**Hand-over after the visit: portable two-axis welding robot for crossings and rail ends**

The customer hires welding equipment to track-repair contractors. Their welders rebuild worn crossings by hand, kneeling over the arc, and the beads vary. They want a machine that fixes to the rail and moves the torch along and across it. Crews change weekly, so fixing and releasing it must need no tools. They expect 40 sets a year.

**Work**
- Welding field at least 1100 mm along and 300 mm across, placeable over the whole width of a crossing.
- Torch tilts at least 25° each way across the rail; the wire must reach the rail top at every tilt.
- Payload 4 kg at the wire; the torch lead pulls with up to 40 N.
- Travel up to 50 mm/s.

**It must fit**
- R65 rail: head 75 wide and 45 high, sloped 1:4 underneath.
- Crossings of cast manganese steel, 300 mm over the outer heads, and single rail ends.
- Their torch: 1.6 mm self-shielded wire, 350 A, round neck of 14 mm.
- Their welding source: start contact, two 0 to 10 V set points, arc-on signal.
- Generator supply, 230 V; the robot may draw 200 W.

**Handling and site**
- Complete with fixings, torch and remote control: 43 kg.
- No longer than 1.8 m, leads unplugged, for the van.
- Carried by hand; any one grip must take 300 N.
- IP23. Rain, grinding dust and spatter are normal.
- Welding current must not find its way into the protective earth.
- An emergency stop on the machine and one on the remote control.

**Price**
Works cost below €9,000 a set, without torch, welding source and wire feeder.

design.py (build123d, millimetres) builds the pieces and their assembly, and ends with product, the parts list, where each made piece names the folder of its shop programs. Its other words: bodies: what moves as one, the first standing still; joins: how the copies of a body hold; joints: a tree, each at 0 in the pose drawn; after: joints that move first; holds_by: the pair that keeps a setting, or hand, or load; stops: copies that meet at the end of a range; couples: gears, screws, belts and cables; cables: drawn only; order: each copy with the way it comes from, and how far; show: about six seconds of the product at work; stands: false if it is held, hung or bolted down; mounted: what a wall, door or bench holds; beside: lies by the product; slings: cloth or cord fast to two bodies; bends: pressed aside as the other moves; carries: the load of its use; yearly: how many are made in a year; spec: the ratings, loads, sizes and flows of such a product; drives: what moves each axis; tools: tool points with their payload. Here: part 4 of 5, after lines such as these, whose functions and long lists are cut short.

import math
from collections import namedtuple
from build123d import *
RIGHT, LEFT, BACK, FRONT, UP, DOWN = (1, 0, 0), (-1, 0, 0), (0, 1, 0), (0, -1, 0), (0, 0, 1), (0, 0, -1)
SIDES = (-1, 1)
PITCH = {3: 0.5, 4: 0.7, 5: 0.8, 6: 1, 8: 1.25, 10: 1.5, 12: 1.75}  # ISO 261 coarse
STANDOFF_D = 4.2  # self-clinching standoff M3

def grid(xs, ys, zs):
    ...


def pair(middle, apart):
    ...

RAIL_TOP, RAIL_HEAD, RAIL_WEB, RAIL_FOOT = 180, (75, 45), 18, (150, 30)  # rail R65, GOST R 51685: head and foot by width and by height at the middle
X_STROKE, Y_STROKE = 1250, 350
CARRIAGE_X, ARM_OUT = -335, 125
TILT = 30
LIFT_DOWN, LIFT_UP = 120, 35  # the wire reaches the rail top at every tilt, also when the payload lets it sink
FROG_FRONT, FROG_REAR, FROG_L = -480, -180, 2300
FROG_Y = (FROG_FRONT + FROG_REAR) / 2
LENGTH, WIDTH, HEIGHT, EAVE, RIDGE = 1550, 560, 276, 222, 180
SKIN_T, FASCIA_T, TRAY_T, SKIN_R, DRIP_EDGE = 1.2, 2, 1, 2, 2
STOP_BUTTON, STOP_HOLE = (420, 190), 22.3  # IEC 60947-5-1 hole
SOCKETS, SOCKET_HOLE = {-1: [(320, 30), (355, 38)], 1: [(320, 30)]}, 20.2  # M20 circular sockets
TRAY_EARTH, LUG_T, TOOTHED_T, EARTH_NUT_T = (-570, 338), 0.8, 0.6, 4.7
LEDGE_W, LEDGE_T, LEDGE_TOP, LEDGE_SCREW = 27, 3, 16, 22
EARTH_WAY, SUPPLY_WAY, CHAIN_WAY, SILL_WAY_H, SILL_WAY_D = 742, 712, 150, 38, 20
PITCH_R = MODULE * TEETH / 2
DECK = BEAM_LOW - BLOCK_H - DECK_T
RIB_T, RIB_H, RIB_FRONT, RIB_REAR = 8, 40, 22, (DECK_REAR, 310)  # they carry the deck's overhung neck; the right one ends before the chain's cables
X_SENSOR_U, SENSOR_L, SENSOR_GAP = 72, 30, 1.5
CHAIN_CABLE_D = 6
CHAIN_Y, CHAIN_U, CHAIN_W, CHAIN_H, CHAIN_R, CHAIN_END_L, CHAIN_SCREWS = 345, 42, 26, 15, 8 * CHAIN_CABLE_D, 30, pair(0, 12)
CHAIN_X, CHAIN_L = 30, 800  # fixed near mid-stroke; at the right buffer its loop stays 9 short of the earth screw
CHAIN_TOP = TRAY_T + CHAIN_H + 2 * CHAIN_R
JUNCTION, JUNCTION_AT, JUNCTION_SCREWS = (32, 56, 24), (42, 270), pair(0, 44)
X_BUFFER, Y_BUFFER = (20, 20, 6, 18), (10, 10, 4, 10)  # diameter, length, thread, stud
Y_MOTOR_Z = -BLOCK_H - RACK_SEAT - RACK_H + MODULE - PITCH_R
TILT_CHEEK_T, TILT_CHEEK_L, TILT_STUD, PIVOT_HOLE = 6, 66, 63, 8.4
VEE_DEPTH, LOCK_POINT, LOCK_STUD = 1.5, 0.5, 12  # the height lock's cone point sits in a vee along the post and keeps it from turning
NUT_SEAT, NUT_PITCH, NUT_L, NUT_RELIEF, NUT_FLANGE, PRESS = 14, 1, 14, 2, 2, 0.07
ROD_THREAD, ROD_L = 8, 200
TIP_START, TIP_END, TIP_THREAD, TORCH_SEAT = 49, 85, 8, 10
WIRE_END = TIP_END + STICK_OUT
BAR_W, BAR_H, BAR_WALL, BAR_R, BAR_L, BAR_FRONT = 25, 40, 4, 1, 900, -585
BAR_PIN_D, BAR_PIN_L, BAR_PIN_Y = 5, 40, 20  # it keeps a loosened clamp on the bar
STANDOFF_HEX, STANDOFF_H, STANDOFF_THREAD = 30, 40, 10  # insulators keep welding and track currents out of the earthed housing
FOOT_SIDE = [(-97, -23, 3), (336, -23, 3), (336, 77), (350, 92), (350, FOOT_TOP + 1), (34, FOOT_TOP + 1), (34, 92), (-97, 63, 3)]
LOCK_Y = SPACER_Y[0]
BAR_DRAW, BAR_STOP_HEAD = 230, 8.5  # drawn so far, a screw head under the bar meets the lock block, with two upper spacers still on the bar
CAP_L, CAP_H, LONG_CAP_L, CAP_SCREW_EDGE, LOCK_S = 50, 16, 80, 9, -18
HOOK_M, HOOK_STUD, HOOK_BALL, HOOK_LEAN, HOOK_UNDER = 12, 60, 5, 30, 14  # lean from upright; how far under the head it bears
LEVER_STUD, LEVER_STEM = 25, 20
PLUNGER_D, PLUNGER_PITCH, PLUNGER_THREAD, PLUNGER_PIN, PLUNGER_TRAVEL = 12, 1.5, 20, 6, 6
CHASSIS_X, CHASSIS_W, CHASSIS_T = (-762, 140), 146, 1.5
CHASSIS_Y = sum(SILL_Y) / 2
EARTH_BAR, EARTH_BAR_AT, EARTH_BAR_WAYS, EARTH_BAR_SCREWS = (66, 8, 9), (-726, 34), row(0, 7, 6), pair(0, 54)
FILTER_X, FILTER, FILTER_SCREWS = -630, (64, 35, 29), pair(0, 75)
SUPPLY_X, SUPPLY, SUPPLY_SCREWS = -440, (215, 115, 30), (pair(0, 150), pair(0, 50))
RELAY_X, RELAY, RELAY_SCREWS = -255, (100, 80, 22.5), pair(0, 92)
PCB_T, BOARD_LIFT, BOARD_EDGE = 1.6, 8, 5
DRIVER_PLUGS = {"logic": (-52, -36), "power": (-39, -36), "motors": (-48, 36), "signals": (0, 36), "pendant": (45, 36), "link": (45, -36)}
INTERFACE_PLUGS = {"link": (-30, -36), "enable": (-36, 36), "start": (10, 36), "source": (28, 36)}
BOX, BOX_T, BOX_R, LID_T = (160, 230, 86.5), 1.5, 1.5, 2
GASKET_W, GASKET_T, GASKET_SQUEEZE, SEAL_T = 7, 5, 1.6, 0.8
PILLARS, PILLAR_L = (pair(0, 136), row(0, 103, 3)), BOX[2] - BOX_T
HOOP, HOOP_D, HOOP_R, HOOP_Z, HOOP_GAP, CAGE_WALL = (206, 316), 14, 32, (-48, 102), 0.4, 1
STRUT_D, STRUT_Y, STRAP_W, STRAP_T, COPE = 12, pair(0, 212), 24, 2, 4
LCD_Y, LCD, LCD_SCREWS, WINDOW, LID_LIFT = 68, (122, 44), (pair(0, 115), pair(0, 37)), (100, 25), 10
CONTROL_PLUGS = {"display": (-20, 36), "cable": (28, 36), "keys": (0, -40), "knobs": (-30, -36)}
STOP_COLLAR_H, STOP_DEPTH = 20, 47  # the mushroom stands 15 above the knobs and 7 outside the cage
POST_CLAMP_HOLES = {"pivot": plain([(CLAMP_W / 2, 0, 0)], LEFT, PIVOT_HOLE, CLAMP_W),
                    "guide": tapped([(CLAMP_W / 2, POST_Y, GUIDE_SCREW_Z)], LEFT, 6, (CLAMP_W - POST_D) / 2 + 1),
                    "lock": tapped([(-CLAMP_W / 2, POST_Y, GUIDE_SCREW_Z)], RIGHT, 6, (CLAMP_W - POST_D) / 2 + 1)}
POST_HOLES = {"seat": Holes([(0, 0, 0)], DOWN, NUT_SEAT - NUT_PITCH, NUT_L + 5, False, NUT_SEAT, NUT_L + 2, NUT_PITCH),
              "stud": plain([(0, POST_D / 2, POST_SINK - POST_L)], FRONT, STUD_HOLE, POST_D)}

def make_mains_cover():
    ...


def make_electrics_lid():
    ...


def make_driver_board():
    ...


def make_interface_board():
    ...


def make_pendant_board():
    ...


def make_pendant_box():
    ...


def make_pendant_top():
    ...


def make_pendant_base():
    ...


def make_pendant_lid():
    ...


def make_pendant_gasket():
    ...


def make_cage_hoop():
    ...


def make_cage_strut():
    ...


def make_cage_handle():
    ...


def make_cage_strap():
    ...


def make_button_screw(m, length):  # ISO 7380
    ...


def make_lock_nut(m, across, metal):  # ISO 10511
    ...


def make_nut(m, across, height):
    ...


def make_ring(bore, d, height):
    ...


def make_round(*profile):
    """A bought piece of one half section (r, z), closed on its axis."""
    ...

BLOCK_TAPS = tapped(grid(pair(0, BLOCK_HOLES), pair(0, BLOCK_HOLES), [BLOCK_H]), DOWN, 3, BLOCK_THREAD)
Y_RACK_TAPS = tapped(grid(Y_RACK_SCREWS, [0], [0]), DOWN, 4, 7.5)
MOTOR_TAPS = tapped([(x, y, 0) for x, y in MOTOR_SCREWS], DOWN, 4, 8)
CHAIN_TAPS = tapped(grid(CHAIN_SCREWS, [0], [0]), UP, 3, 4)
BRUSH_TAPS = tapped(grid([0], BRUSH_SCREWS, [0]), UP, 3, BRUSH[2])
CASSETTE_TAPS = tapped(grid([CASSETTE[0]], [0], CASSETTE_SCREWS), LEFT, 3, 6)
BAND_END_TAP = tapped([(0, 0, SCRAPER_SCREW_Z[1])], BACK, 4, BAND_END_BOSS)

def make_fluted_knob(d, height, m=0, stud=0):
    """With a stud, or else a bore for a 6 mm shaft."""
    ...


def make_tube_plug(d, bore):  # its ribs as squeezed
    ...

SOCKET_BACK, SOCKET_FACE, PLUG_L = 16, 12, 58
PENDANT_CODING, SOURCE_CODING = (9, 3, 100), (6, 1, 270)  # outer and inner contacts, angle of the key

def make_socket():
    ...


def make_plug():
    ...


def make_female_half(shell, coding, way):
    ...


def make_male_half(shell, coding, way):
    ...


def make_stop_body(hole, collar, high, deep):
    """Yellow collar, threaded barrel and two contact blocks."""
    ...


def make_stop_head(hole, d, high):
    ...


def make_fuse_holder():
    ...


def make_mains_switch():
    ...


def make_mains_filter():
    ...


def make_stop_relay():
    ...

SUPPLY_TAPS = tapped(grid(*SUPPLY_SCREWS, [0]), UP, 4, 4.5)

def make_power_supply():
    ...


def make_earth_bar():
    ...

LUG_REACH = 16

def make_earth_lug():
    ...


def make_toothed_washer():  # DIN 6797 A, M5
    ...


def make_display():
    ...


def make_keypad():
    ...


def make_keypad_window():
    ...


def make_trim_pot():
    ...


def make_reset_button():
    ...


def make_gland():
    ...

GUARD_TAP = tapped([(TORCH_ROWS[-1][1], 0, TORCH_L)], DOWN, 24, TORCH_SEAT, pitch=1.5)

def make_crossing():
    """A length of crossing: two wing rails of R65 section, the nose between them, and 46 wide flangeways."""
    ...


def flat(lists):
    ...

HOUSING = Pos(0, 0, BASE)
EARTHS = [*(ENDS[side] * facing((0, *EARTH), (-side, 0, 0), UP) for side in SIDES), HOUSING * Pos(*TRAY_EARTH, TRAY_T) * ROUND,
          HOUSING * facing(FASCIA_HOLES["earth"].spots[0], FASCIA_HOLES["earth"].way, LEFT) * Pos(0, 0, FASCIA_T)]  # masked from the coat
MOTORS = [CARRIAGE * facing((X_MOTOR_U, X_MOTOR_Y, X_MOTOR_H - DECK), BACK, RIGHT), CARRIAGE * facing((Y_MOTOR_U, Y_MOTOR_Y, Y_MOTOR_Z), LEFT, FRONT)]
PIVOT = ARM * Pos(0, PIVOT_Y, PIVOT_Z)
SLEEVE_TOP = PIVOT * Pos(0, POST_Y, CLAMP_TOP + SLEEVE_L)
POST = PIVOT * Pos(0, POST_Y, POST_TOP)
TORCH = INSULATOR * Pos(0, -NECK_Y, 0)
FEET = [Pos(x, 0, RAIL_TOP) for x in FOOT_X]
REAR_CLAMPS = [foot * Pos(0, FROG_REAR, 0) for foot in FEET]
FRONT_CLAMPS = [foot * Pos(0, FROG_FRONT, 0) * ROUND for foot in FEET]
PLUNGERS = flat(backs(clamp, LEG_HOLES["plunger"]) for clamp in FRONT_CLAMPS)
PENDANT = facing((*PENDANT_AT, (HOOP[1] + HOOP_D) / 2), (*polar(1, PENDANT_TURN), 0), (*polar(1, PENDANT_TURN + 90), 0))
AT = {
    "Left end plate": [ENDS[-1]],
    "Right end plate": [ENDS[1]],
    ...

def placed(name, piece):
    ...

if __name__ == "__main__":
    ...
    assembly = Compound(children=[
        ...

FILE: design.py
        *placed("Mains filter", make_mains_filter()),  # Mains filter
        *placed("Stop relay", make_stop_relay()),  # Stop relay
        *placed("Lug screw", make_button_screw(4, 8)),  # Lug screw
        *placed("Power supply", make_power_supply()),  # Power supply
        *placed("Supply screw", make_button_screw(4, 5)),  # Supply screw
        *placed("Driver board", make_driver_board()),  # Driver board
        *placed("Interface board", make_interface_board()),  # Interface board
        *placed("Board screw", make_button_screw(3, 6)),  # Board screw
        *placed("Earth bar", make_earth_bar()),  # Earth bar
        *placed("Earth bar screw", make_button_screw(4, 16)),  # Earth bar screw
        *placed("Electrics lid", make_electrics_lid()),  # Electrics lid
        *placed("Electrics lid screw", make_button_screw(4, 6)),  # Electrics lid screw
        *placed("Pendant socket", make_female_half(make_socket(), PENDANT_CODING, 1)),  # Pendant socket
        *placed("Source socket", make_male_half(make_socket(), SOURCE_CODING, -1)),  # Source socket
        *placed("Socket nut", make_nut(20, 23, 3)),  # Socket nut
        *placed("Pendant plug", make_male_half(make_plug(), PENDANT_CODING, 1)),  # Pendant plug
        *placed("Source plug", make_female_half(make_plug(), SOURCE_CODING, -1)),  # Source plug
        *placed("Mains inlet", make_socket()),  # Mains inlet
        *placed("Mains inlet nut", make_nut(20, 23, 3)),  # Mains inlet nut
        *placed("Mains coupler", make_plug()),  # Mains coupler
        *placed("Stop button body", make_stop_body(22, 60, STOP_COLLAR_H, STOP_DEPTH)),  # Stop button body
        *placed("Stop button head", make_stop_head(22, 30, STOP_COLLAR_H)),  # Stop button head
        *placed("Stop button nut", make_ring(22, 29, 6)),  # Stop button nut
        *placed("Earth screw", make_button_screw(5, 20)),  # Earth screw
        *placed("Earth stud", make_round((2.5, 0), (2.5, 18, 0.5))),  # Earth stud
        *placed("Earth washer", make_toothed_washer()),  # Earth washer
        *placed("Earth lug", make_earth_lug()),  # Earth lug
        *placed("Earth nut", make_nut(5, 8, EARTH_NUT_T)),  # Earth nut
        *placed("Earth lock nut", make_lock_nut(5, 8, 4.4)),  # Earth lock nut
        *placed("Fuse holder", make_fuse_holder()),  # Fuse holder
        *placed("Fuse holder nut", make_nut(12, 15, 3)),  # Fuse holder nut
        *placed("Mains switch", make_mains_switch()),  # Mains switch
        *placed("Mains switch nut", make_nut(20, 23, 3)),  # Mains switch nut
        *placed("Mains cover", make_mains_cover()),  # Mains cover
        *placed("Mains cover screw", make_round((0.4, -16), (1.75, -13.2), (1.75, 0), (3.3, 0), (3.3, 2.9, 1.5))),  # Mains cover screw
        *placed("Cage hoop", make_cage_hoop()),  # Cage hoop
        *placed("Cage strut", make_cage_strut()),  # Cage strut
        *placed("Cage strap", make_cage_strap()),  # Cage strap
        *placed("Cage handle", make_cage_handle()),  # Cage handle
        *placed("Cage plug", make_tube_plug(STRUT_D, STRUT_D - 2 * CAGE_WALL)),  # Cage plug
        *placed("Pendant box", make_pendant_box()),  # Pendant box
        *placed("Pendant top", make_pendant_top()),  # Pendant top
        *placed("Pendant base", make_pendant_base()),  # Pendant base
        *placed("Pendant pillar", make_nut(4, 8, PILLAR_L)),  # Pendant pillar
        *placed("Sealing washer", make_ring(4.3, 9, SEAL_T)),  # Sealing washer
        *placed("Pendant screw", make_button_screw(4, 10)),  # Pendant screw
        *placed("Pendant gasket", make_pendant_gasket()),  # Pendant gasket
        *placed("Pendant lid", make_pendant_lid()),  # Pendant lid
        *placed("Lid standoff", make_ring(3, STANDOFF_D, LID_LIFT)),  # Lid standoff
        *placed("Display", make_display()),  # Display
        *placed("Pendant board", make_pendant_board()),  # Pendant board
        *placed("Lid board screw", make_button_screw(3, 6)),  # Lid board screw
        *placed("Keypad", make_keypad()),  # Keypad
        *placed("Keypad window", make_keypad_window()),  # Keypad window
        *placed("Pendant stop body", make_stop_body(22, 30, STOP_COLLAR_H, STOP_DEPTH)),  # Pendant stop body
        *placed("Pendant stop head", make_stop_head(22, 30, STOP_COLLAR_H)),  # Pendant stop head
        *placed("Pendant stop nut", make_ring(22, 29, 6)),  # Pendant stop nut
        *placed("Trim pot", make_trim_pot()),  # Trim pot
        *placed("Trim pot nut", make_nut(7, 10, 2)),  # Trim pot nut
        *placed("Trim knob", make_fluted_knob(22, 16)),  # Trim knob
        *placed("Reset button", make_reset_button()),  # Reset button
        *placed("Reset button nut", make_nut(12, 15, 3)),  # Reset button nut
        *placed("Gland", make_gland()),  # Gland
        *placed("Gland nut", make_nut(16, 22, 5)),  # Gland nut
        *placed("Crossing", make_crossing()),  # Crossing
    ])


# ================================================================ the product
PLATE, SHEET, PROFILE = "aluminium 6061-T6", "aluminium 5052-H32", "aluminium 6063-T6"
STEEL, STRONG_STEEL, STAINLESS = "mild steel S235", "structural steel S355", "stainless steel 304"
HEAT_PROOF = "PPS-GF40"  # natural, good for 220 C
LINING = "phenolic laminate"  # two faces hold 48 N m dry (0.25) at the lever's 5 kN and 17 wet (0.15) at 3 kN, against 14.4 of torch and payload
WHITE, PALE, BLACK, ORANGE, ANODISED = "#f6f6f4 paint", "#d9dce2 paint", "#1b1b20 paint", "#f2601a paint", "anodised aluminium"
GEAR_MOTOR = "planetary gear motor 42 mm, 24 V 2.8 A, 51:1, 110 rpm, 2.7 N m, encoder 500 lines with RS-422 line driver"
X_GUIDE = "profile rail and carriages miniature 15, long, 1400 long, 6.37 kN"
Y_GUIDE = "profile rail and carriages miniature 15, long, stainless, 520 long, 6.37 kN"
STRIP_BRUSH = "strip brush 10 wide, trim 7.5, on a foot tapped M3"
ROLL_COVER = "roll-up way cover in a cassette 36 x 36, band 78 wide, 1400 draw, 8 N"
BAND_CLOTH = "silicone-coated glass fabric"
WELDING_TORCH = "welding torch for 1.6 mm self-shielded wire, 350 A, neck 14"
INDEX_PLUNGER = "index plunger M12x1.5, pin 6, travel 6, no rest position"
MAINS_INLET = "sealed circular mains inlet M20, 2 pins and earth, 250 V 10 A, IP67"
HOUSING_STOP = "emergency stop button 22 mm, 30 mm head, yellow collar 60, twist release, 2 NC"
PENDANT_STOP = "emergency stop button 22 mm, 30 mm head, sealed, twist release, 2 NC"
FUSE_HOLDER = "sealed panel fuse holder with fuse 5 x 20, T3.15 A 250 V"
MAINS_SWITCH = "sealed round rocker switch M20, two poles, 6 A 250 V"
MEMBRANE = "self-adhesive membrane keypad, 6 keys, with display window"
POT = "sealed rotary potentiometer 16 mm, 10k linear, M7"
RESET = "sealed push button 12 mm, momentary, 2 A"
GLAND = "cable gland M16 x 1.5 with bend guard, cable 4.5 to 10 mm, IP68"


def made(folder, material, finish, **more):
    return {"folder": folder, "material": material, "finish": finish, **more}


def standard(name, finish="stainless steel"):
    return {"bought": name, "finish": finish}


def unit(name, material, finish, grams, **more):
    return {"bought": name, "material": material, "finish": finish, "grams": grams, **more}


def male(d, start, end, pitch=None):
    return {"male": True, "d": d, "pitch": pitch or PITCH[d], "from": [0, 0, start], "to": [0, 0, end]}


def female(d, start, end, pitch=None):
    return {**male(d, start, end, pitch), "male": False}


def xyz(vector):
    return [round(v, 4) + 0 for v in vector]


def taps(h):
    return [{"male": False, "d": h.tap, "pitch": h.pitch, "from": xyz(spot), "to": xyz(Vector(spot) + Vector(h.way) * h.thread)} for spot in h.spots]


def spot(frame, *at):
    return (frame * Pos(*at)).position


def pointing(frame, way=UP):
    return xyz(spot(frame, *way) - frame.position)


def every(*names):
    return [f"{name}-{k + 1}" for name in names for k in range(len(AT[name]))]


def share(k, of, *names):
    """The k-th of so many equal shares of each piece's copies."""
    return flat(every(name)[k * len(AT[name]) // of:(k + 1) * len(AT[name]) // of] for name in names)


def between(first, last):
    """All copies of the pieces listed from first to last."""
    names = list(AT)
    return every(*names[names.index(first):names.index(last) + 1])


def put(copies, way=None, travel=60):
    copies = [copies] if isinstance(copies, str) else copies
    return [{"put": copies, "from": list(way), "travel": travel} if way else {"put": copies}]


def fit(copies, travel=40, way=UP):
    """Steps that bring each copy in along its own axis."""
    ways = {}
    for copy in [copies] if isinstance(copies, str) else copies:
        name, _, number = copy.rpartition("-")
        ways.setdefault(tuple(pointing(AT[name][int(number) - 1], way)), []).append(copy)
    return flat(put(alike, axis, travel) for axis, alike in ways.items())


def aside(name, steps, way, travel):
    """Builds a group on the bench, then brings it in."""
    return [{"group": name, "steps": flat(steps)}, *put("@" + name, way, travel)]


def joined(copies, hosts, how):
    """Equal shares of the copies, each joined to its host."""
    return [[copy, hosts[k * len(hosts) // len(copies)], how] for k, copy in enumerate(copies)]


def beam_steps(k):
    return [put(f"Beam-{k + 1}"), fit(f"X rail-{k + 1}"), fit(share(k, 2, "X rail screw")), put(f"X block-{2 * k + 2}", LEFT, 540), put(f"X block-{2 * k + 1}", LEFT, 460)]


def drive_steps(k):
    return [put(share(k, 2, "Gearhead", "Motor", "Encoder", "Motor shaft")), fit(f"Motor plate-{k + 1}"), fit(share(k, 2, "Gearhead screw")), fit(f"Pinion-{k + 1}"), fit(f"Pinion screw-{k + 1}")]


def earth_steps(k):
    return [fit(copy, 25) for copy in share(k, len(EARTHS), "Earth washer", "Earth nut", "Earth lug", "Earth lock nut")]


def foot_steps(k):
    return [put(f"Left foot cheek-{k + 1}"), put(share(k, 2, "Foot spacer", "Lock block"), RIGHT), fit(share(2 * k, 4, "Spacer screw", "Lock cap screw")),
            put(f"Right foot cheek-{k + 1}", RIGHT), fit(share(2 * k + 1, 4, "Spacer screw", "Lock cap screw"))]


def clamp_steps(k, cheek, blocks, screw, knobs):
    return [put(f"{cheek}-{2 * k + 1}"), fit(blocks, way=RIGHT), fit(share(2 * k, 4, screw)), fit(f"{cheek}-{2 * k + 2}", way=RIGHT), fit(share(2 * k + 1, 4, screw)), fit(share(k, 2, *knobs), 60)]


def cable(d, finish, *corners, radius=None):
    """A cable by its corners, (body, point) or (body, point, radius), each rounded."""
    points = [c[1] for c in corners]
    radii = [c[2] if len(c) > 2 else radius or 3.6 * d for c in corners[1:-1]]
    runs = [b - a for a, b in zip(points, points[1:])]
    ways = [run.normalized() for run in runs]
    wanted = [0, *(r * math.tan(math.radians(a.get_angle(b)) / 2) for r, a, b in zip(radii, ways, ways[1:])), 0]
    room = [min(1, (run.length - 0.5) / max(a + b, 1e-6)) for run, a, b in zip(runs, wanted, wanted[1:])]
    through = [[corners[0][0], xyz(points[0]), xyz(ways[0])]]
    for k in range(1, len(points) - 1):
        cut = max(0.2, wanted[k] * min(room[k - 1], room[k]))
        through += [[corners[k][0], xyz(points[k] - ways[k - 1] * cut), xyz(ways[k - 1])], [corners[k][0], xyz(points[k] + ways[k] * cut), xyz(ways[k])]]
    return {"d": d, "finish": finish, "through": [*through, [corners[-1][0], xyz(points[-1]), xyz(ways[-1])]]}


def in_housing(*points):
    return [("frame", spot(HOUSING, *p)) for p in points]


def on_carriage(*points):
    return [("carriage", spot(HOUSING, CARRIAGE_X + u, y, h)) for u, y, h in points]


def on_site(*points):
    return [("base", Vector(p)) for p in points]


def in_pendant(*points):
    return [("base", spot(PENDANT, *p)) for p in points]


def off_plug(board, at, rise, body="frame"):
    """From a board's plug straight out."""
    return [(body, spot(AT[board][0], *at, PCB_T + z)) for z in (0, rise)]


def driver(plug, rise=22):
    return off_plug("Driver board", DRIVER_PLUGS[plug], rise)


def interface(plug, rise=22):
    return off_plug("Interface board", INTERFACE_PLUGS[plug], rise)


def control(plug, rise=28):
    return off_plug("Pendant board", CONTROL_PLUGS[plug], rise, "base")

def off_earth_bar(way, y):
    """From one way of the earth bar straight out to y."""
    x, middle = EARTH_BAR_AT[0] + EARTH_BAR_WAYS[way], CHASSIS_Y + EARTH_BAR_AT[1]
    return in_housing(*grid([x], [middle + math.copysign(EARTH_BAR[1] / 2, y - middle), y], [LEDGE_TOP + CHASSIS_T + EARTH_BAR[2] / 2]))


def into_lug(k, run=20):
    return [("frame", spot(AT["Earth lug"][k], LUG_REACH + x, 0, 2.2)) for x in (run, 0)]


def in_chain(y):
    """Along the energy chain's lower run, round its bend and back to the carriage."""
    bend = (CHAIN_X + CARRIAGE_X + CHAIN_U + CHAIN_END_L + CHAIN_L - math.pi * CHAIN_R) / 2 + CHAIN_R
    return [(*corner, CHAIN_R) for corner in in_housing(*((bend, y, h) for h in CHAIN_RUNS))]


def off_chain(y, u, port):
    """Out of the chain's end, down beside the arm, under the rib and up into the junction box."""
    return on_carriage((u, y, CHAIN_RUNS[1]), (u, RIB_REAR[1] - 6, UNDER_RIBS), (u, port[1], UNDER_RIBS), (*port, UNDER_RIBS), (*port, JUNCTION_LOW))


PINS = LENGTH / 2 - SOCKET_BACK  # the sockets' solder side
CHAIN_RUNS = (TRAY_T + CHAIN_H / 2, CHAIN_TOP - CHAIN_H / 2)
UNDER_RIBS, JUNCTION_LOW = DECK + Y_MOTOR_Z, DECK - JUNCTION[2]
PLUG_END = LENGTH / 2 + PLUG_L
TAIL_Z = BOX[2] + LID_T - LID_LIFT - PCB_T - 1
(PENDANT_SOCKET, MAINS_SOCKET), (SOURCE_SOCKET,) = SOCKETS[-1], SOCKETS[1]
TERMINALS, TERMINAL_H = SUPPLY_X - SUPPLY[0] / 2, LEDGE_TOP + CHASSIS_T + 13
FILTER_ENDS, RELAY_ENDS = pair(FILTER_X, FILTER[0]), pair(RELAY_X, RELAY[0])
FUSE, SWITCH = AT["Fuse holder"][0], AT["Mains switch"][0]
GREY, DARK, EARTH_WIRE = "#9a9aa4 plastic", "black rubber", "green plastic"
TURNS = 360 / PITCH[8]  # degrees of the height screw for a millimetre
X_RANGE = [-X_STROKE / 2 - CARRIAGE_X, X_STROKE / 2 - CARRIAGE_X]
HANDS = ("left", "right")
SOCKET_THREADS, PLUG_THREADS = [male(20, 0, -11, 1), male(20, SOCKET_FACE, 3, 1)], [female(20, 4, SOCKET_FACE, 1)]
FOOT_TO_CLAMP = FOOT_SIDE[0][0] - CAP_L - FROG_REAR
LID_WAY_OUT = [[0, -116, 0], [0, 0, 220]]  # over the front sill, then up ahead of the rack
CLAMP_OPENS = FROG_FRONT - LONG_CAP_L / 2 - (BAR_FRONT + BAR_PIN_Y + BAR_PIN_D / 2)
WIRE_TIP = spot(TORCH, 0, 0, -WIRE_END)
ON_NOSE, TO_WORK = WIRE_TIP.Y - FROG_Y, (WIRE_TIP.Z - RAIL_TOP - 1) * TURNS
WEAVE = [{"move": {"X travel": 560 + 35 * k, "Y travel": ON_NOSE + 18 * (-1) ** k}, "seconds": 0.25} for k in range(8)]

product = {
    "name": "Rail-clamped Cartesian welding robot",
    "yearly": 40,
    "pieces": {
        "Left end plate": made("left_end_plate", PLATE, PALE),
        "Right end plate": made("right_end_plate", PLATE, PALE),
        "Beam": made("beam", PROFILE, ANODISED),
        "Beam screw": standard("ISO7380 M8x20"),
        "Sill": made("sill", PROFILE, ANODISED),
        "Sill screw": standard("ISO7380 M6x20"),
        "Sill nut": standard("CLINCH M6"),
        "Grommet": unit("snap-in grommet for a 20 hole, bore 17", "PA6", "black plastic", 1),
        "Sill plug": unit("sealing snap-in cap for a 20 hole in 1.6 mm wall", "LDPE", "black plastic", 1),
        "Left corner bracket": made("left_corner_bracket", SHEET, ANODISED),
        "Right corner bracket": made("right_corner_bracket", SHEET, ANODISED),
        "Corner nut": standard("CLINCH M5"),
        "Corner screw": standard("ISO7380 M5x12"),
        "Cover": made("cover", SHEET, WHITE),
        "Cover screw": standard("ISO7380 M3x8"),
        "Seam screw": standard("ISO7380 M4x6"),
        "Seam nut": standard("CLINCH M4"),
        "Fascia": made("fascia", SHEET, BLACK),
        "Hood stud": standard("STUD M4x10", WHITE),
        "Hood nut": standard("ISO10511 M4"),
        "Fascia screw": standard("ISO7380 M5x8"),
        "Fascia stud": standard("STUD M4x10", BLACK),
        "Band guide": made("band_guide", SHEET, BLACK),
        "Band guide nut": standard("ISO10511 M4"),
        "Tray": made("tray", SHEET, BLACK),
        "Tray screw": standard("ISO7380 M6x10"),
        "Band cassette": unit(ROLL_COVER, "aluminium", "black paint", 170, threads=taps(CASSETTE_TAPS)),
        "Cassette screw": standard("ISO10642 M3x8"),
        "Left band": unit(ROLL_COVER, BAND_CLOTH, "#16161a plastic", 15, flexible=True),
        "Right band": unit(ROLL_COVER, BAND_CLOTH, "#16161a plastic", 45, flexible=True),
        "Service cover": made("service_cover", SHEET, ANODISED),
        "Service cover screw": standard("ISO7380 M3x8"),
        "Hole plug": unit("sealing snap-in cap for a 16 hole in 2 mm wall", "LDPE", "black plastic", 1),
        "Handle saddle": made("handle_saddle", SHEET, ANODISED),
        "Saddle nut": standard("CLINCH M6"),
        "Saddle shim": made("saddle_shim", SHEET, "aluminium"),
        "Saddle screw": standard("ISO4762 M4x12"),
        "Handle bar": made("handle_bar", PLATE, ANODISED),
        "Handle screw": standard("ISO7380 M6x40"),
        "Grip rod": made("grip_rod", PLATE, ANODISED),
        "Handle stud": standard("ROD M10x30"),
        "Grip": unit("ribbed hand grip for 20 tube, 105 long", "rubber EPDM", "black rubber", 28),
        "X rail": unit(X_GUIDE, "bearing steel", "ground steel", 1484),
        "X rail screw": standard("ISO4762 M3x10"),
        "X rack": unit("rack module 1, 10 x 12 x 1288, drilled", "steel C45", "blackened steel", 1090),
        "X rack screw": standard("ISO7380 M4x16"),
        "Stop bracket": made("stop_bracket", SHEET, ANODISED),
        "Stop bracket screw": standard("ISO4762 M3x8"),
        "X buffer": unit("rubber stop buffer 20 x 20, stud M6 x 18", "rubber", "black rubber", 13, threads=[male(6, 0, -X_BUFFER[3])]),
        "X buffer nut": standard("ISO7040 M6"),
        "Carriage": made("carriage", PLATE, ANODISED),
        "X block": unit(X_GUIDE, "bearing steel", "ground steel", 92, threads=taps(BLOCK_TAPS)),
        "X block screw": standard("ISO4762 M3x10"),
        "Y block": unit(Y_GUIDE, "hardened stainless steel", "ground steel", 92, threads=taps(BLOCK_TAPS)),
        "Y block screw": standard("ISO4762 M3x10"),
        "Motor foot": made("motor_foot", PLATE, ANODISED),
        "Motor foot screw": standard("ISO4762 M4x25"),
        "Motor plate": made("motor_plate", PLATE, ANODISED),
        "Motor plate screw": standard("ISO4762 M4x12"),
        "Gearhead": unit(GEAR_MOTOR, "steel and zinc", "steel", 350, threads=taps(MOTOR_TAPS)),
        "Motor": unit(GEAR_MOTOR, "zinc steel", "grey zinc steel", 330),
        "Encoder": unit(GEAR_MOTOR, "PBT", "black plastic", 22),
        "Motor shaft": unit(GEAR_MOTOR, "steel C45", "steel", 12),
        "Gearhead screw": standard("ISO7380 M4x10"),
        "Pinion": made("pinion", "steel C45", "blackened steel"),
        "Pinion screw": standard("ISO4026 M4x4"),
        "Limit switch": unit("inductive proximity switch M8 x 30, 2 mm on all metals, 10-30 V, NPN, normally closed, IP67", "stainless steel", "stainless steel", 9, threads=[male(8, 0, -SENSOR_L, 1)]),
        "Limit switch nut": standard("ISO4035 M8x1"),
        "Stop shelf": made("stop_shelf", SHEET, ANODISED),
        "Shelf screw": standard("ISO4762 M4x10"),
        "Buffer block": made("buffer_block", PLATE, ANODISED),
        "Y buffer": unit("rubber stop buffer 10 x 10, stud M4 x 10", "rubber", "black rubber", 2, threads=[male(4, 0, -Y_BUFFER[3])]),
        "Brush back": unit(STRIP_BRUSH, "aluminium", "black paint", 2.9, threads=taps(BRUSH_TAPS)),
        "Brush bristles": unit(STRIP_BRUSH, "nylon bristles", "#16161a plastic", 0.1, flexible=True),
        "Brush screw": standard("ISO7380 M3x6"),
        "Band end": unit(ROLL_COVER, "stainless steel", "black paint", 9, threads=taps(BAND_END_TAP)),
        "Arm wiper": made("arm_wiper", "rubber NBR", "black rubber"),
        "Scraper": made("scraper", SHEET, ANODISED),
        "Scraper screw": standard("ISO7380 M4x12"),
        "Junction box": unit("sealed junction box with keyed, screened plugs, 10 ports, 30 V 6 A", "PBT", "dark grey plastic", 45),
        "Junction screw": standard("ISO4762 M4x30"),
        "Chain bracket": made("chain_bracket", SHEET, ANODISED),
        "Chain bracket screw": standard("ISO4762 M4x10"),
        "Chain end": unit(f"end bracket with strain relief of energy chain 15 x 26, R{CHAIN_R}, {CHAIN_L} long", "PA6-GF30", "black plastic", 6, threads=taps(CHAIN_TAPS)),
        "Chain end screw": standard("ISO7380 M3x6"),
        "Arm": made("arm", STEEL, "zinc steel"),
        "Y rail": unit(Y_GUIDE, "hardened stainless steel", "ground steel", 551),
        "Y rail screw": standard("ISO4762 M3x10"),
        "Rail cap": unit("brass hole cap C3 for a 6 mm counterbore", "brass", "brass", 0.3),
        "Y rack": unit("rack module 1, 10 x 12 x 377, stainless, tapped M4", "stainless steel 303", "stainless steel", 320, threads=taps(Y_RACK_TAPS)),
        "Stop dog": made("stop_dog", STEEL, "zinc steel"),
        "Arm screw": standard("ISO10642 M4x16"),
        "Nose block": made("nose_block", PLATE, ANODISED),
        "Nose screw": standard("ISO7380 M5x16"),
        "Tilt pin": unit("hardened dowel pin 6 m6 x 24, steel, ISO 8734", "hardened steel, 60 HRC", "ground steel", 5.3),
        "Friction lining": made("friction_lining", LINING, "#4a4038 plastic"),
        "Tilt cheek": made("tilt_cheek", PLATE, ANODISED),
        "Tilt washer": standard("ISO7089 M8"),
        "Tilt lever": unit("adjustable clamping lever M8 x 63, lever 78 mm", "zinc die casting", "black paint", 145, threads=[male(8, 0, -TILT_STUD)]),
        "Post clamp": made("post_clamp", PLATE, ANODISED, threads=taps(POST_CLAMP_HOLES["guide"]) + taps(POST_CLAMP_HOLES["lock"])),
        "Post sleeve": made("post_sleeve", PLATE, ANODISED),
        "Guide screw": unit("dog point set screw M6 x 12, 45H, DIN 915", "hardened steel", "zinc steel", 1.7, threads=[male(6, 0, -9)]),
        "Guide nut": standard("ISO4035 M6"),
        "Height lock": unit("tall knurled thumb screw M6 x 12, 90 degree cone point", "stainless steel", "stainless steel", 38, threads=[male(6, 0, 3 - LOCK_POINT - LOCK_STUD)]),
        "Height screw": standard(f"ROD M{ROD_THREAD}x{ROD_L}"),
        "Height screw nut": standard("ISO4035 M8"),
        "Height handle": unit("T-handle 80, M8 bush", "PA6-GF30", "black plastic", 32, threads=[female(8, 0, 16)]),
        "Post": made("post", STAINLESS, "stainless steel", threads=taps(POST_HOLES["seat"])),
        "Post nut": made("post_nut", "phosphor bronze", "bronze", threads=[female(8, NUT_FLANGE, -NUT_L), male(NUT_SEAT, -NUT_RELIEF, -NUT_L, NUT_PITCH)]),
        "Insulator": made("insulator", HEAT_PROOF, "#ece8e0 plastic"),
        "Post key": standard("ISO2338 4x40"),
        "Draw head": made("draw_head", HEAT_PROOF, "#ece8e0 plastic"),
        "Draw washer": standard("ISO7089 M8"),
        "Draw spring": unit("disc spring DIN 2093 A, 16 x 8.2 x 0.9, 1010 N", "stainless spring steel 301", "stainless steel", 1.05),
        "Draw knob": unit("fluted knob 40, steel stud M8 x 100", "steel and PA6", "black plastic", 64, threads=[male(8, 0, -100)]),
        "Torch neck": unit(WELDING_TORCH, "brass", "brass", 180, threads=[female(6, -TIP_START, TIP_THREAD + 2 - TIP_START)]),
        "Neck sleeve": made("neck_sleeve", "brass CW617N", "brass"),
        "Contact tip": unit(WELDING_TORCH, "copper", "copper", 20, threads=[male(6, -TIP_START, TIP_THREAD - TIP_START)]),
        "Torch handle": unit(WELDING_TORCH, "PA6-GF30", "#1f5a5c plastic", 380, threads=taps(GUARD_TAP)),
        "Torch guard": unit(WELDING_TORCH, "spring steel", "zinc steel", 120, threads=[male(GUARD_TAP.tap, 0, 2 - TORCH_SEAT, GUARD_TAP.pitch)]),
        "Left foot cheek": made("left_foot_cheek", SHEET, ANODISED),
        "Right foot cheek": made("right_foot_cheek", SHEET, ANODISED),
        "Foot insulator": unit("standoff insulator 30 x 40, stud and insert M6, 4 kN", "glass polyester", "#2a2422 plastic", 58, threads=[female(6, 0, STANDOFF_THREAD + 1), male(6, STANDOFF_H, STANDOFF_H + STANDOFF_THREAD)]),
        "Foot bolt": standard("ISO4762 M6x12"),
        "Foot spacer": made("foot_spacer", PLATE, ANODISED),
        "Spacer screw": standard("ISO7380 M6x12"),
        "Lock block": made("lock_block", PLATE, ANODISED),
        "Lock cap screw": standard("ISO7380 M5x12"),
        "Bar lock screw": unit("star knob 40, M8x25 stud, DIN 6336", "steel and PA6", "black plastic", 30, threads=[male(8, 0, -25)]),
        "Cross bar": made("cross_bar", PLATE, ANODISED),
        "Bar stop screw": standard("ISO4762 M5x8"),
        "Bar plug": unit("ribbed tube end plug for tube 40 x 25 x 3-4", "LDPE", "light grey plastic", 6),
        "Bar pin": unit("slotted spring pin 5 x 40, zinc flake coated, ISO 8752", "spring steel", "zinc steel", 3.7),
        "Clamp cap": made("clamp_cap", PLATE, ANODISED),
        "Rear clamp cheek": made("rear_clamp_cheek", STEEL, "zinc steel"),
        "Jaw": made("jaw", STEEL, "zinc steel"),
        "Rear clamp screw": standard("ISO7380 M5x12"),
        "Star knob": unit("star knob 40, M8x25 stud, DIN 6336", "steel and PA6", "black plastic", 30, threads=[male(8, 0, -25)]),
        "Front clamp cheek": made("front_clamp_cheek", STRONG_STEEL, "zinc steel"),
        "Long cap": made("long_cap", PLATE, ANODISED),
        "Hook leg": made("hook_leg", STEEL, "zinc steel"),
        "Front clamp screw": standard("ISO7380 M6x16 10.9", "zinc steel"),
        "Clamp lever": unit("adjustable clamping lever M8 x 25, lever 78 mm, long collar", "zinc die casting", "black paint", 160, threads=[male(8, 0, -LEVER_STUD)]),
        "Hook screw": unit("star knob 63, stud M12 x 60 of class 8.8 with ball point", "steel and PA6", "black plastic", 110, threads=[male(HOOK_M, 0, HOOK_BALL - HOOK_STUD)]),
        "Plunger body": unit(INDEX_PLUNGER, "zinc steel", "zinc steel", 16, threads=[male(PLUNGER_D, -1, -PLUNGER_THREAD, PLUNGER_PITCH)]),
        "Plunger pin": unit(INDEX_PLUNGER, "steel pin, blackened, with a PA6 knob", "black", 16),
        "Electrics plate": made("electrics_plate", SHEET, "aluminium"),
        "Electrics plate screw": standard("ISO7380 M4x6"),
        "Electrics nut": standard("CLINCH M4"),
        "Board standoff": standard("STANDOFF M3x8"),
        "Mains filter": unit("mains filter with surge protection, 250 V 3 A, insulated terminals", "tin plate", "zinc steel", 75),
        "Stop relay": unit("two-channel safety relay with reset, 20-30 V DC, 3 contacts 8 A", "PA6 V0", "yellow plastic", 160),
        "Lug screw": standard("ISO7380 M4x8"),
        "Power supply": unit("enclosed power supply 100-240 V AC to 27 V 200 W, 7.5 A, 215 x 115 x 30", "aluminium", "aluminium", 660, threads=taps(SUPPLY_TAPS)),
        "Supply screw": standard("ISO7380 M4x5"),
        "Driver board": made("driver_board", "FR4", "green"),
        "Interface board": made("interface_board", "FR4", "green"),
        "Board screw": standard("ISO7380 M3x6"),
        "Earth bar": unit("earth terminal bar, 6 ways, 0.75 to 4 mm2", "brass", "nickel", 38),
        "Earth bar screw": standard("ISO7380 M4x16"),
        "Electrics lid": made("electrics_lid", SHEET, "aluminium"),
        "Electrics lid screw": standard("ISO7380 M4x6"),
        "Pendant socket": unit("sealed circular panel socket M20, 12 poles, female, coding A, screened, 60 V 5 A, IP67", "zinc alloy", "nickel", 24, threads=SOCKET_THREADS),
        "Source socket": unit("sealed circular panel socket M20, 7 poles, male, coding B, screened, 60 V 5 A, IP67", "zinc alloy", "nickel", 22, threads=SOCKET_THREADS),
        "Socket nut": unit("panel nut M20 x 1, 23 across flats", "brass", "nickel", 4, threads=[female(20, 3, 0, 1)]),
        "Pendant plug": unit("sealed circular cable plug M20 with cord grip, 12 poles, male, coding A, screened, 60 V 5 A, IP67", "PA6-GF30", "dark grey plastic", 35, threads=PLUG_THREADS),
        "Source plug": unit("sealed circular cable plug M20 with cord grip, 7 poles, female, coding B, screened, 60 V 5 A, IP67", "PA6-GF30", "dark grey plastic", 35, threads=PLUG_THREADS),
        "Mains inlet": unit(MAINS_INLET, "PA6-GF30 V0", "black plastic", 14, threads=SOCKET_THREADS),
        "Mains inlet nut": unit(MAINS_INLET, "brass", "nickel", 4, threads=[female(20, 3, 0, 1)]),
        "Mains coupler": unit("sealed circular mains coupler M20 with cord grip, 2 poles and earth, 250 V 10 A, IP67", "PA6-GF30 V0", "black plastic", 35, threads=PLUG_THREADS),
        "Stop button body": unit(HOUSING_STOP, "PA6", "#f5a01e plastic", 55, threads=[male(22, 0, -12, 1)]),
        "Stop button head": unit(HOUSING_STOP, "PA6", "red plastic", 9),
        "Stop button nut": unit(HOUSING_STOP, "PA6", "grey plastic", 2, threads=[female(22, 6, 0, 1)]),
        "Earth screw": standard("ISO7380 M5x20"),
        "Earth stud": standard("STUD M5x18"),
        "Earth washer": unit("toothed lock washer DIN 6797 A for M5", "stainless steel", "stainless steel", 0.2),
        "Earth lug": unit("ring terminal M5, 1.5 mm2", "copper", "tin", 1),
        "Earth nut": standard("ISO4032 M5"),
        "Earth lock nut": standard("ISO7040 M5"),
        "Fuse holder": unit(FUSE_HOLDER, "PBT V0", "black plastic", 7, threads=[male(12, 0, -10, 1)]),
        "Fuse holder nut": unit(FUSE_HOLDER, "PA6", "black plastic", 0.5, threads=[female(12, 3, 0, 1)]),
        "Mains switch": unit(MAINS_SWITCH, "PA6 V0", "black plastic", 9, threads=[male(20, 0, -10, 1)]),
        "Mains switch nut": unit(MAINS_SWITCH, "PA6", "black plastic", 1, threads=[female(20, 3, 0, 1)]),
        "Mains cover": made("mains_cover", "ABS V0", "dark grey plastic"),
        "Mains cover screw": standard("TAPPING 3.5x16"),
        "Cage hoop": made("cage_hoop", STEEL, ORANGE),
        "Cage strut": made("cage_strut", STEEL, ORANGE),
        "Cage strap": made("cage_strap", STEEL, ORANGE),
        "Cage handle": made("cage_handle", STEEL, ORANGE),
        "Cage plug": unit("ribbed tube end plug for round tube 12 x 1", "LDPE", "black plastic", 1),
        "Pendant box": made("pendant_box", SHEET, PALE),
        "Pendant top": made("pendant_top", SHEET, PALE),
        "Pendant base": made("pendant_base", SHEET, PALE),
        "Pendant pillar": unit("hexagon standoff M4 x 85, tapped both ends", "aluminium", "aluminium", 11, threads=[female(4, 0, 12), female(4, PILLAR_L, PILLAR_L - 12)]),
        "Sealing washer": standard("NYLON M4", "white plastic"),
        "Pendant screw": standard("ISO7380 M4x10"),
        "Pendant gasket": made("pendant_gasket", "foam", "black rubber"),
        "Pendant lid": made("pendant_lid", SHEET, WHITE),
        "Lid standoff": standard("STANDOFF M3x10"),
        "Display": unit("character LCD module 1602 large, 16 x 2, 122 x 44, 5 V", "glass and epoxy board", "#8a9a8c plastic", 60),
        "Pendant board": made("pendant_board", "FR4", "green"),
        "Lid board screw": standard("ISO7380 M3x6"),
        "Keypad": unit(MEMBRANE, "PET", "#e4ecf2 plastic", 30),
        "Keypad window": unit(MEMBRANE, "PET", "clear", 3),
        "Pendant stop body": unit(PENDANT_STOP, "PA6", "black plastic", 35, threads=[male(22, 0, -12, 1)]),
        "Pendant stop head": unit(PENDANT_STOP, "PA6", "red plastic", 9),
        "Pendant stop nut": unit(PENDANT_STOP, "PA6", "grey plastic", 2, threads=[female(22, 6, 0, 1)]),
        "Trim pot": unit(POT, "zinc steel", "zinc steel", 8, threads=[male(7, 4, -BOX_T, 0.75)]),
        "Trim pot nut": unit(POT, "brass", "nickel", 0.8, threads=[female(7, 2, 0, 0.75)]),
        "Trim knob": unit("push-on control knob 22 x 16 for a 6 mm knurled shaft", "ABS", "black plastic", 4),
        "Reset button": unit(RESET, "stainless steel", "black plastic", 8, threads=[male(12, 0, -10, 1)]),
        "Reset button nut": unit(RESET, "brass", "nickel", 2, threads=[female(12, 3, 0, 1)]),
        "Gland": unit(GLAND, "PA6", "dark grey plastic", 9, threads=[male(16, 0, -8, 1.5)]),
        "Gland nut": unit(GLAND, "PA6", "dark grey plastic", 1.3, threads=[female(16, 5, 0, 1.5)]),
        "Crossing": unit("cast manganese steel crossing for rail R65", "cast steel", "#5a504a paint", 560000, prop=True),
    },
    "bodies": {
        "base": [],  # the cross bars on the crossing, and the pendant beside it
        "frame": [*between("Left end plate", "X buffer nut"), *share(0, 2, "Chain end", "Chain end screw"), *between("Left foot cheek", "Bar lock screw"), *between("Electrics plate", "Mains cover screw")],
        "carriage": [c for c in between("Carriage", "Chain bracket screw") if c not in every("Motor shaft", "Pinion", "Pinion screw")] + share(1, 2, "Chain end", "Chain end screw"),
        **{f"{axis} pinion": share(k, 2, "Motor shaft", "Pinion", "Pinion screw") for k, axis in enumerate("XY")},
        "arm": between("Arm", "Tilt lever"),
        "holder": between("Post clamp", "Height lock"),
        "height screw": between("Height screw", "Height handle"),
        "torch": between("Post", "Torch guard"),
        **{f"{hand} rear clamp": share(k, 2, "Clamp cap", "Rear clamp cheek", "Jaw", "Rear clamp screw", "Star knob") for k, hand in enumerate(HANDS)},
        **{f"{hand} front clamp": share(k, 2, "Front clamp cheek", "Long cap", "Hook leg", "Front clamp screw", "Clamp lever", "Hook screw", "Plunger body") for k, hand in enumerate(HANDS)},
        **{f"{hand} plunger": [f"Plunger pin-{k + 1}"] for k, hand in enumerate(HANDS)},
    },
    "joins": [
        *joined(every("Sill nut"), every("Sill"), "press"),
        *joined(every("Saddle nut"), every("Handle saddle"), "press"),
        *joined(every("Corner nut"), every("Left corner bracket", "Right corner bracket"), "press"),
        *joined([*every("Seam nut"), "Earth stud-1"], ["Tray-1"], "press"),
        *joined([*every("Hood stud"), "Earth stud-2"], ["Cover-1"], "press"),
        *joined(every("Fascia stud"), ["Fascia-1"], "press"),
        *joined(every("Rail cap"), ["Y rail-1"], "press"),
        *joined(every("Electrics nut", "Board standoff"), ["Electrics plate-1"], "press"),
        *joined(every("Lid standoff"), ["Pendant lid-1"], "press"),
        *joined(every("Grommet"), ["Sill-2"], "snap"),
        *joined(every("Sill plug"), ["Sill-1"], "snap"),
        *joined(every("Hole plug"), every("Left end plate", "Right end plate"), "snap"),
        *joined(every("Grip"), every("Grip rod"), "press"),
        *joined(every("Bar plug"), every("Cross bar"), "press"),
        *(join for end in ("Band cassette", "Band end") for join in joined(every("Left band", "Right band"), every(end), "glue")),  # bonded to roller and end bar, as sold
        *joined(every("Bar pin"), every("Cross bar"), "press"),
        *joined(every("Trim knob"), every("Trim pot"), "press"),
        ["Post sleeve-1", "Post clamp-1", "press"], ["Post key-1", "Insulator-1", "press"], ["Post-1", "Insulator-1", "press"],  # the draw knob's stud pins the post
        ["Neck sleeve-1", "Torch neck-1", "solder"],  # silver solder, with the neck out of its handle
        ["Neck sleeve-1", "Draw head-1", "clamp"],  # a draw bolt pulls the sleeve into the insulator's vee; there is no slit
        ["Pendant gasket-1", "Pendant lid-1", "glue"],  # self-adhesive, as is the keypad
        *joined(every("Tilt pin"), ["Nose block-1"], "press"), *joined(every("Friction lining"), every("Nose block", "Tilt cheek"), "glue"),
        ["Keypad-1", "Pendant lid-1", "glue"], ["Cage plug-1", "Cage handle-1", "press"],
        *([strut, hoop, "weld"] for strut in every("Cage strut") for hoop in every("Cage hoop")),  # TIG, in a jig
        *joined(every("Cage strut"), every("Cage strap"), "weld"), ["Cage handle-1", "Cage hoop-2", "weld"],
        *joined(every("Pendant top", "Pendant base"), ["Pendant box-1"], "weld"),  # TIG, tight all round
    ],
    "joints": [
        {"name": "set-back", "type": "slide", "on": "base", "moves": "frame", "at": xyz(spot(FEET[0], 0, LOCK_Y, BAR_H / 2)), "axis": BACK,
         "range": [-FOOT_TO_CLAMP, BAR_DRAW], "holds_by": ["Bar lock screw-1", "Cross bar-1"]},
        {"name": "X travel", "type": "slide", "on": "frame", "moves": "carriage", "at": xyz(AT["X block"][0].position), "axis": RIGHT, "range": X_RANGE},
        {"name": "Y travel", "type": "slide", "on": "carriage", "moves": "arm", "at": xyz(AT["Y block"][0].position), "axis": FRONT, "range": [-ARM_OUT, Y_STROKE - ARM_OUT]},
        *({"name": f"{axis} pinion", "type": "hinge", "on": "carriage", "moves": f"{axis} pinion", "at": xyz(motor.position), "axis": pointing(motor)} for axis, motor in zip("XY", MOTORS)),
        {"name": "tilt", "type": "hinge", "on": "arm", "moves": "holder", "at": xyz(PIVOT.position), "axis": RIGHT, "range": [-TILT, TILT],
         "after": {"height screw": -LIFT_UP * TURNS}, "holds_by": ["Friction lining-1", "Post clamp-1"]},  # tilting lowers the wire, so it is wound up first
        {"name": "height screw", "type": "hinge", "on": "holder", "moves": "height screw", "at": xyz(SLEEVE_TOP.position), "axis": UP, "range": [-LIFT_UP * TURNS, LIFT_DOWN * TURNS],
         "after": {"tilt": -TILT}, "holds_by": ["Height lock-1", "Post-1"]},  # the whole stroke is needed with the torch tilted outward
        {"name": "height", "type": "slide", "on": "holder", "moves": "torch", "at": xyz(POST.position), "axis": UP, "range": [-LIFT_DOWN, LIFT_UP], "holds_by": ["Height lock-1", "Post-1"]},
        # Off the crossing the clamps slide along the whole bar; here they have the travel that the crossing leaves
        *({"name": f"{hand} rear clamp", "type": "slide", "on": "base", "moves": f"{hand} rear clamp", "at": xyz(spot(REAR_CLAMPS[k], 0, CAP_L / 2, BAR_H / 2)), "axis": BACK,
           "range": [0, FOOT_TO_CLAMP], "holds_by": [f"Star knob-{k + 1}", f"Cross bar-{k + 1}"]} for k, hand in enumerate(HANDS)),
        *({"name": f"{hand} front clamp", "type": "slide", "on": "base", "moves": f"{hand} front clamp", "at": xyz(spot(FRONT_CLAMPS[k], 0, 0, BAR_H / 2)), "axis": FRONT,
           "range": [0, CLAMP_OPENS], "after": {f"{hand} plunger": PLUNGER_TRAVEL}, "holds_by": [f"Clamp lever-{k + 1}", f"Cross bar-{k + 1}"]} for k, hand in enumerate(HANDS)),
        *({"name": f"{hand} plunger", "type": "slide", "on": f"{hand} front clamp", "moves": f"{hand} plunger", "at": xyz(PLUNGERS[k].position), "axis": DOWN,
           "range": [0, PLUNGER_TRAVEL]} for k, hand in enumerate(HANDS)),
    ],
    "stops": [*({"joint": "tilt", "at": side * TILT, "between": ["Post clamp-1", "Tilt pin-1"]} for side in SIDES),
              *({"joint": "set-back", "at": BAR_DRAW, "between": share(k, 2, "Lock block", "Bar stop screw")} for k in range(2)),
              {"joint": "set-back", "at": -FOOT_TO_CLAMP, "between": ["Left foot cheek-1", "Rear clamp cheek-1"]},
              *({"joint": f"{hand} front clamp", "at": CLAMP_OPENS, "between": [f"Front clamp cheek-{2 * k + 1}", f"Bar pin-{k + 1}"]} for k, hand in enumerate(HANDS))],
    "couples": [
        {"follows": "X pinion", "drive": "X travel", "ratio": -math.degrees(1 / PITCH_R), "between": ["Pinion-1", "X rack-1"]},
        {"follows": "Y pinion", "drive": "Y travel", "ratio": -math.degrees(1 / PITCH_R), "between": ["Pinion-2", "Y rack-1"]},
        {"follows": "height", "drive": "height screw", "ratio": -1 / TURNS, "between": ["Post nut-1", "Height screw-1"]},
    ],
    "bends": [["Brush bristles-1", "Y rack-1"]],
    # Each band is cloth, fast to its cassette's spring roller and to the carriage; the roller takes up what is slack
    "slings": [[band, "frame", "carriage"] for band in every("Left band", "Right band")],
    # The gearhead's 2.7 N m would give 270 N; the drivers limit the current to 1.4 A to spare its shaft's bearings.
    "drives": [{"joint": "X travel", "by": ["Gearhead-1", "Motor shaft-1"], "rated": 100, "peak": 110, "speed": 50, "brake": False},
               {"joint": "Y travel", "by": ["Gearhead-2", "Motor shaft-2"], "rated": 100, "peak": 110, "speed": 50, "brake": False}],
    "tools": [{"on": "Contact tip-1", "at": xyz(WIRE_TIP), "payload_kg": 4}],
    "carries": [{"on": ["Draw head-1"], "newtons": 40}],
    # Rails
    #   mains 110-240 V AC, 2 A: inlet > fuse T3.15 A in the live core > switch > filter > supply
    #   earth: inlet > earth bar on the electrics plate > a wire each to filter and supply, both end plates, tray and hood; no terminal takes two wires
    #     each stud is fast under a nut of its own, on bare metal sealed with contact grease; its lug lies between that nut and a lock nut
    #   27 V, 7.5 A, from the supply: stop relay, driver logic, limit switches, pendant and interface (0.5 A in all)
    #   27 V switched, 2.8 A peak, from the stop relay's first contact: both H-bridges
    #   5 V, 1 A, from a converter on the driver board (controller, encoders) and one on the pendant board
    #   15 V isolated, 60 mA, from a converter on the interface board: set points and arc-on input
    # Loads and inputs
    #   X and Y motor, 1.4 A peak each, no brakes: H-bridges U3 and U4 > screened motor cable 4 x 0.34 in the chain > junction box > a screened lead each
    #   two encoders, RS-422: a screened lead each > junction box > screened signal cable 8 x 2 x 0.08 in the chain > receiver U6 > counters U7 and U8 > controller U2
    #   four limit switches: leads > junction box > the same signal cable > controller U2
    #     both cables in the chain are PUR chain cable for 7.5 diameters' radius; every screen ends on a pin of its own at the driver board
    #   both stop buttons (two channels in series) and the reset button: stop relay, whose three contacts cut motor power, the trigger relay's coil and the start line itself
    #   pendant: 27 V, RS-485 on a screened pair (biased at the driver board, clamped at both ends) and the stop channels, through the left front socket
    #   welding source and wire feeder: trigger, two set points and arc-on, from the interface board through the right socket
    #   welding current and wire: the torch lead only, insulated from the arm
    "cables": [
        # mains, under its cover as far as the sheathed lead to the filter
        cable(2.5, "brown plastic", *in_housing((-PINS, MAINS_SOCKET[0] + 4, MAINS_SOCKET[1] + 3)), ("frame", spot(FUSE, 0, 0, -24) - Vector(5.5, 0, 0))),
        cable(2.5, "brown plastic", *(("frame", p) for p in (spot(FUSE, 0, 0, -32), spot(FUSE, 0, 0, -43), spot(SWITCH, 0, 0, -43) - Vector(6, 0, 0), spot(SWITCH, 0, 0, -22) - Vector(6, 0, 0)))),
        cable(2.5, "blue plastic", *in_housing(*grid([-PINS, -738], [MAINS_SOCKET[0]], [MAINS_SOCKET[1] - 5])), ("frame", spot(SWITCH, 0, 0, -18) - Vector(9, 0, 0))),
        cable(5, DARK, *(("frame", spot(SWITCH, 0, 0, z) + Vector(3, 0, 0)) for z in (-22, -72)), *in_housing((3 - SUPPLY_WAY, 302, SILL_WAY_H), (3 - SUPPLY_WAY, CHASSIS_Y + 6, SILL_WAY_H), (FILTER_ENDS[0], CHASSIS_Y + 6, SILL_WAY_H))),
        cable(6, DARK, *in_housing((FILTER_ENDS[1], CHASSIS_Y + 8, TERMINAL_H), (TERMINALS, CHASSIS_Y + 8, TERMINAL_H))),
        # earth: left end plate, hood, tray, right end plate, inlet, filter
        cable(3, EARTH_WIRE, *off_earth_bar(0, 252), *in_housing((-EARTH_WAY, 272, 38), (-EARTH_WAY, 310, 38), (-EARTH_WAY, 310, 100)), *into_lug(0)),
        cable(3, EARTH_WIRE, *off_earth_bar(1, 252), *in_housing((4 - EARTH_WAY, 272, 42), (4 - EARTH_WAY, 302, 42), (4 - EARTH_WAY, 302, 90), (-758, 250, 105), (-758, 160, 130), (-764, 30, 180)),
              *(("frame", spot(AT["Earth lug"][3], 12, 0, z)) for z in (22, 4.5))),
        cable(3, EARTH_WIRE, *off_earth_bar(2, 252), *in_housing((4 - EARTH_WAY, 272, 34), (4 - EARTH_WAY, 302, 34), (4 - EARTH_WAY, 302, 13), (-640, 302, 13), (-620, TRAY_EARTH[1], 9)), *into_lug(2)),
        cable(3, EARTH_WIRE, *off_earth_bar(3, 180), *in_housing((-722, 138, 44), (EARTH_WAY, 138, 44), (EARTH_WAY, 260, SILL_WAY_H), (EARTH_WAY, 304, SILL_WAY_H), (EARTH_WAY, 304, 100)), *into_lug(1)),
        cable(2.5, EARTH_WIRE, *off_earth_bar(4, 252), *in_housing((-2 - SUPPLY_WAY, 272, SILL_WAY_H), (-2 - SUPPLY_WAY, 302, SILL_WAY_H)), *(("frame", spot(SWITCH, 0, 0, z) - Vector(2, 0, 0)) for z in (-72, -38)),
              *in_housing((-722, MAINS_SOCKET[0] - 8, MAINS_SOCKET[1] - 4), (-PINS, MAINS_SOCKET[0] - 5, MAINS_SOCKET[1]))),
        cable(3, EARTH_WIRE, *off_earth_bar(5, CHASSIS_Y - 10), *in_housing((FILTER_ENDS[0], CHASSIS_Y - 10, TERMINAL_H))),
        # 27 V and signals in the trough, tied to the sills
        cable(5, DARK, *in_housing((TERMINALS, 182, TERMINAL_H), (TERMINALS - 22, 182, TERMINAL_H), (TERMINALS - 22, 141, TERMINAL_H), (RELAY_ENDS[0] - 20, 141, TERMINAL_H), (RELAY_ENDS[0] - 20, 182, TERMINAL_H), (RELAY_ENDS[0], 182, TERMINAL_H))),
        cable(4, DARK, *driver("logic"), *in_housing((RELAY_ENDS[1] + 15, 172, TERMINAL_H), (RELAY_ENDS[1], 172, TERMINAL_H))),
        cable(5, DARK, *driver("power", 24), *in_housing((-170, 195, 48), (RELAY_ENDS[1] + 12, 195, TERMINAL_H), (RELAY_ENDS[1], 195, TERMINAL_H))),
        cable(5, GREY, *driver("link"), *interface("link")[::-1]),
        cable(3, GREY, *interface("enable"), *in_housing((30, 268, 48), (10, 275, 24), (-185, 275, 24), (-185, 234, TERMINAL_H), (RELAY_ENDS[1], 234, TERMINAL_H))),
        cable(3, GREY, *interface("start"), *in_housing((76, 268, 48), (56, 280, 20), (-191, 280, 20), (-191, 241, TERMINAL_H), (RELAY_ENDS[1], 241, TERMINAL_H))),
        cable(4, GREY, *in_housing((-PINS, PENDANT_SOCKET[0] - 3, PENDANT_SOCKET[1]), (-740, PENDANT_SOCKET[0] - 3, PENDANT_SOCKET[1]), (-700, 296, 20), (-40, 296, 20), (0, 312, SILL_WAY_H), (0, 250, SILL_WAY_H)), *driver("pendant")[::-1]),
        cable(4, GREY, *in_housing((-PINS, PENDANT_SOCKET[0] + 3, PENDANT_SOCKET[1]), (-738, PENDANT_SOCKET[0] + 3, PENDANT_SOCKET[1]), (-698, 304, 20), (-200, 304, 20), (-CHAIN_WAY, 312, SILL_WAY_H - 5), (-CHAIN_WAY, 262, SILL_WAY_H - 5), (-178, 250, 36), (-178, 220, 36), (RELAY_ENDS[1], 220, 36))),
        cable(4, GREY, *in_housing((LENGTH / 2 - 40, STOP_BUTTON[0], STOP_BUTTON[1] - 10.4), (LENGTH / 2 - 40, STOP_BUTTON[0], 150), (LENGTH / 2 - 40, STOP_BUTTON[0], 112), (732, 306, 112), (SUPPLY_WAY, 306, SILL_WAY_H), (SUPPLY_WAY, 250, SILL_WAY_H), (SUPPLY_WAY, 141, 25), (RELAY_X + 30, 141, 25), (RELAY_X + 30, CHASSIS_Y - RELAY[1] / 2, 25))),
        cable(5, GREY, *interface("source"), *in_housing((CHAIN_WAY, 245, SILL_WAY_H), (CHAIN_WAY, 310, SILL_WAY_H), (200, 300, 20), (700, 300, 20), (742, SOURCE_SOCKET[0] - 3, SOURCE_SOCKET[1]), (PINS, SOURCE_SOCKET[0] - 3, SOURCE_SOCKET[1]))),
        # the energy chain as one strand, and the two cables in it
        cable(CHAIN_H, "black plastic", *in_housing((CHAIN_X + CHAIN_END_L / 2, CHAIN_Y, CHAIN_RUNS[0])), *in_chain(CHAIN_Y), *on_carriage((CHAIN_U + CHAIN_END_L / 2, CHAIN_Y, CHAIN_RUNS[1]))),
        cable(CHAIN_CABLE_D, "orange plastic", *driver("motors", 26), *in_housing((-CHAIN_WAY - 3.5, 278, SILL_WAY_H + 2), (-CHAIN_WAY - 3.5, CHAIN_Y + 4, SILL_WAY_H + 2), (-60, CHAIN_Y + 4, CHAIN_RUNS[0])), *in_chain(CHAIN_Y + 4),
              *off_chain(CHAIN_Y + 4, 2.5, (42, 262))),

        cable(CHAIN_CABLE_D, GREY, *driver("signals", 26), *in_housing((3.5 - CHAIN_WAY, 268, SILL_WAY_H + 2), (3.5 - CHAIN_WAY, CHAIN_Y - 4, SILL_WAY_H + 2), (-60, CHAIN_Y - 4, CHAIN_RUNS[0])), *in_chain(CHAIN_Y - 4),
              *off_chain(CHAIN_Y - 4, 9, (48, 274))),
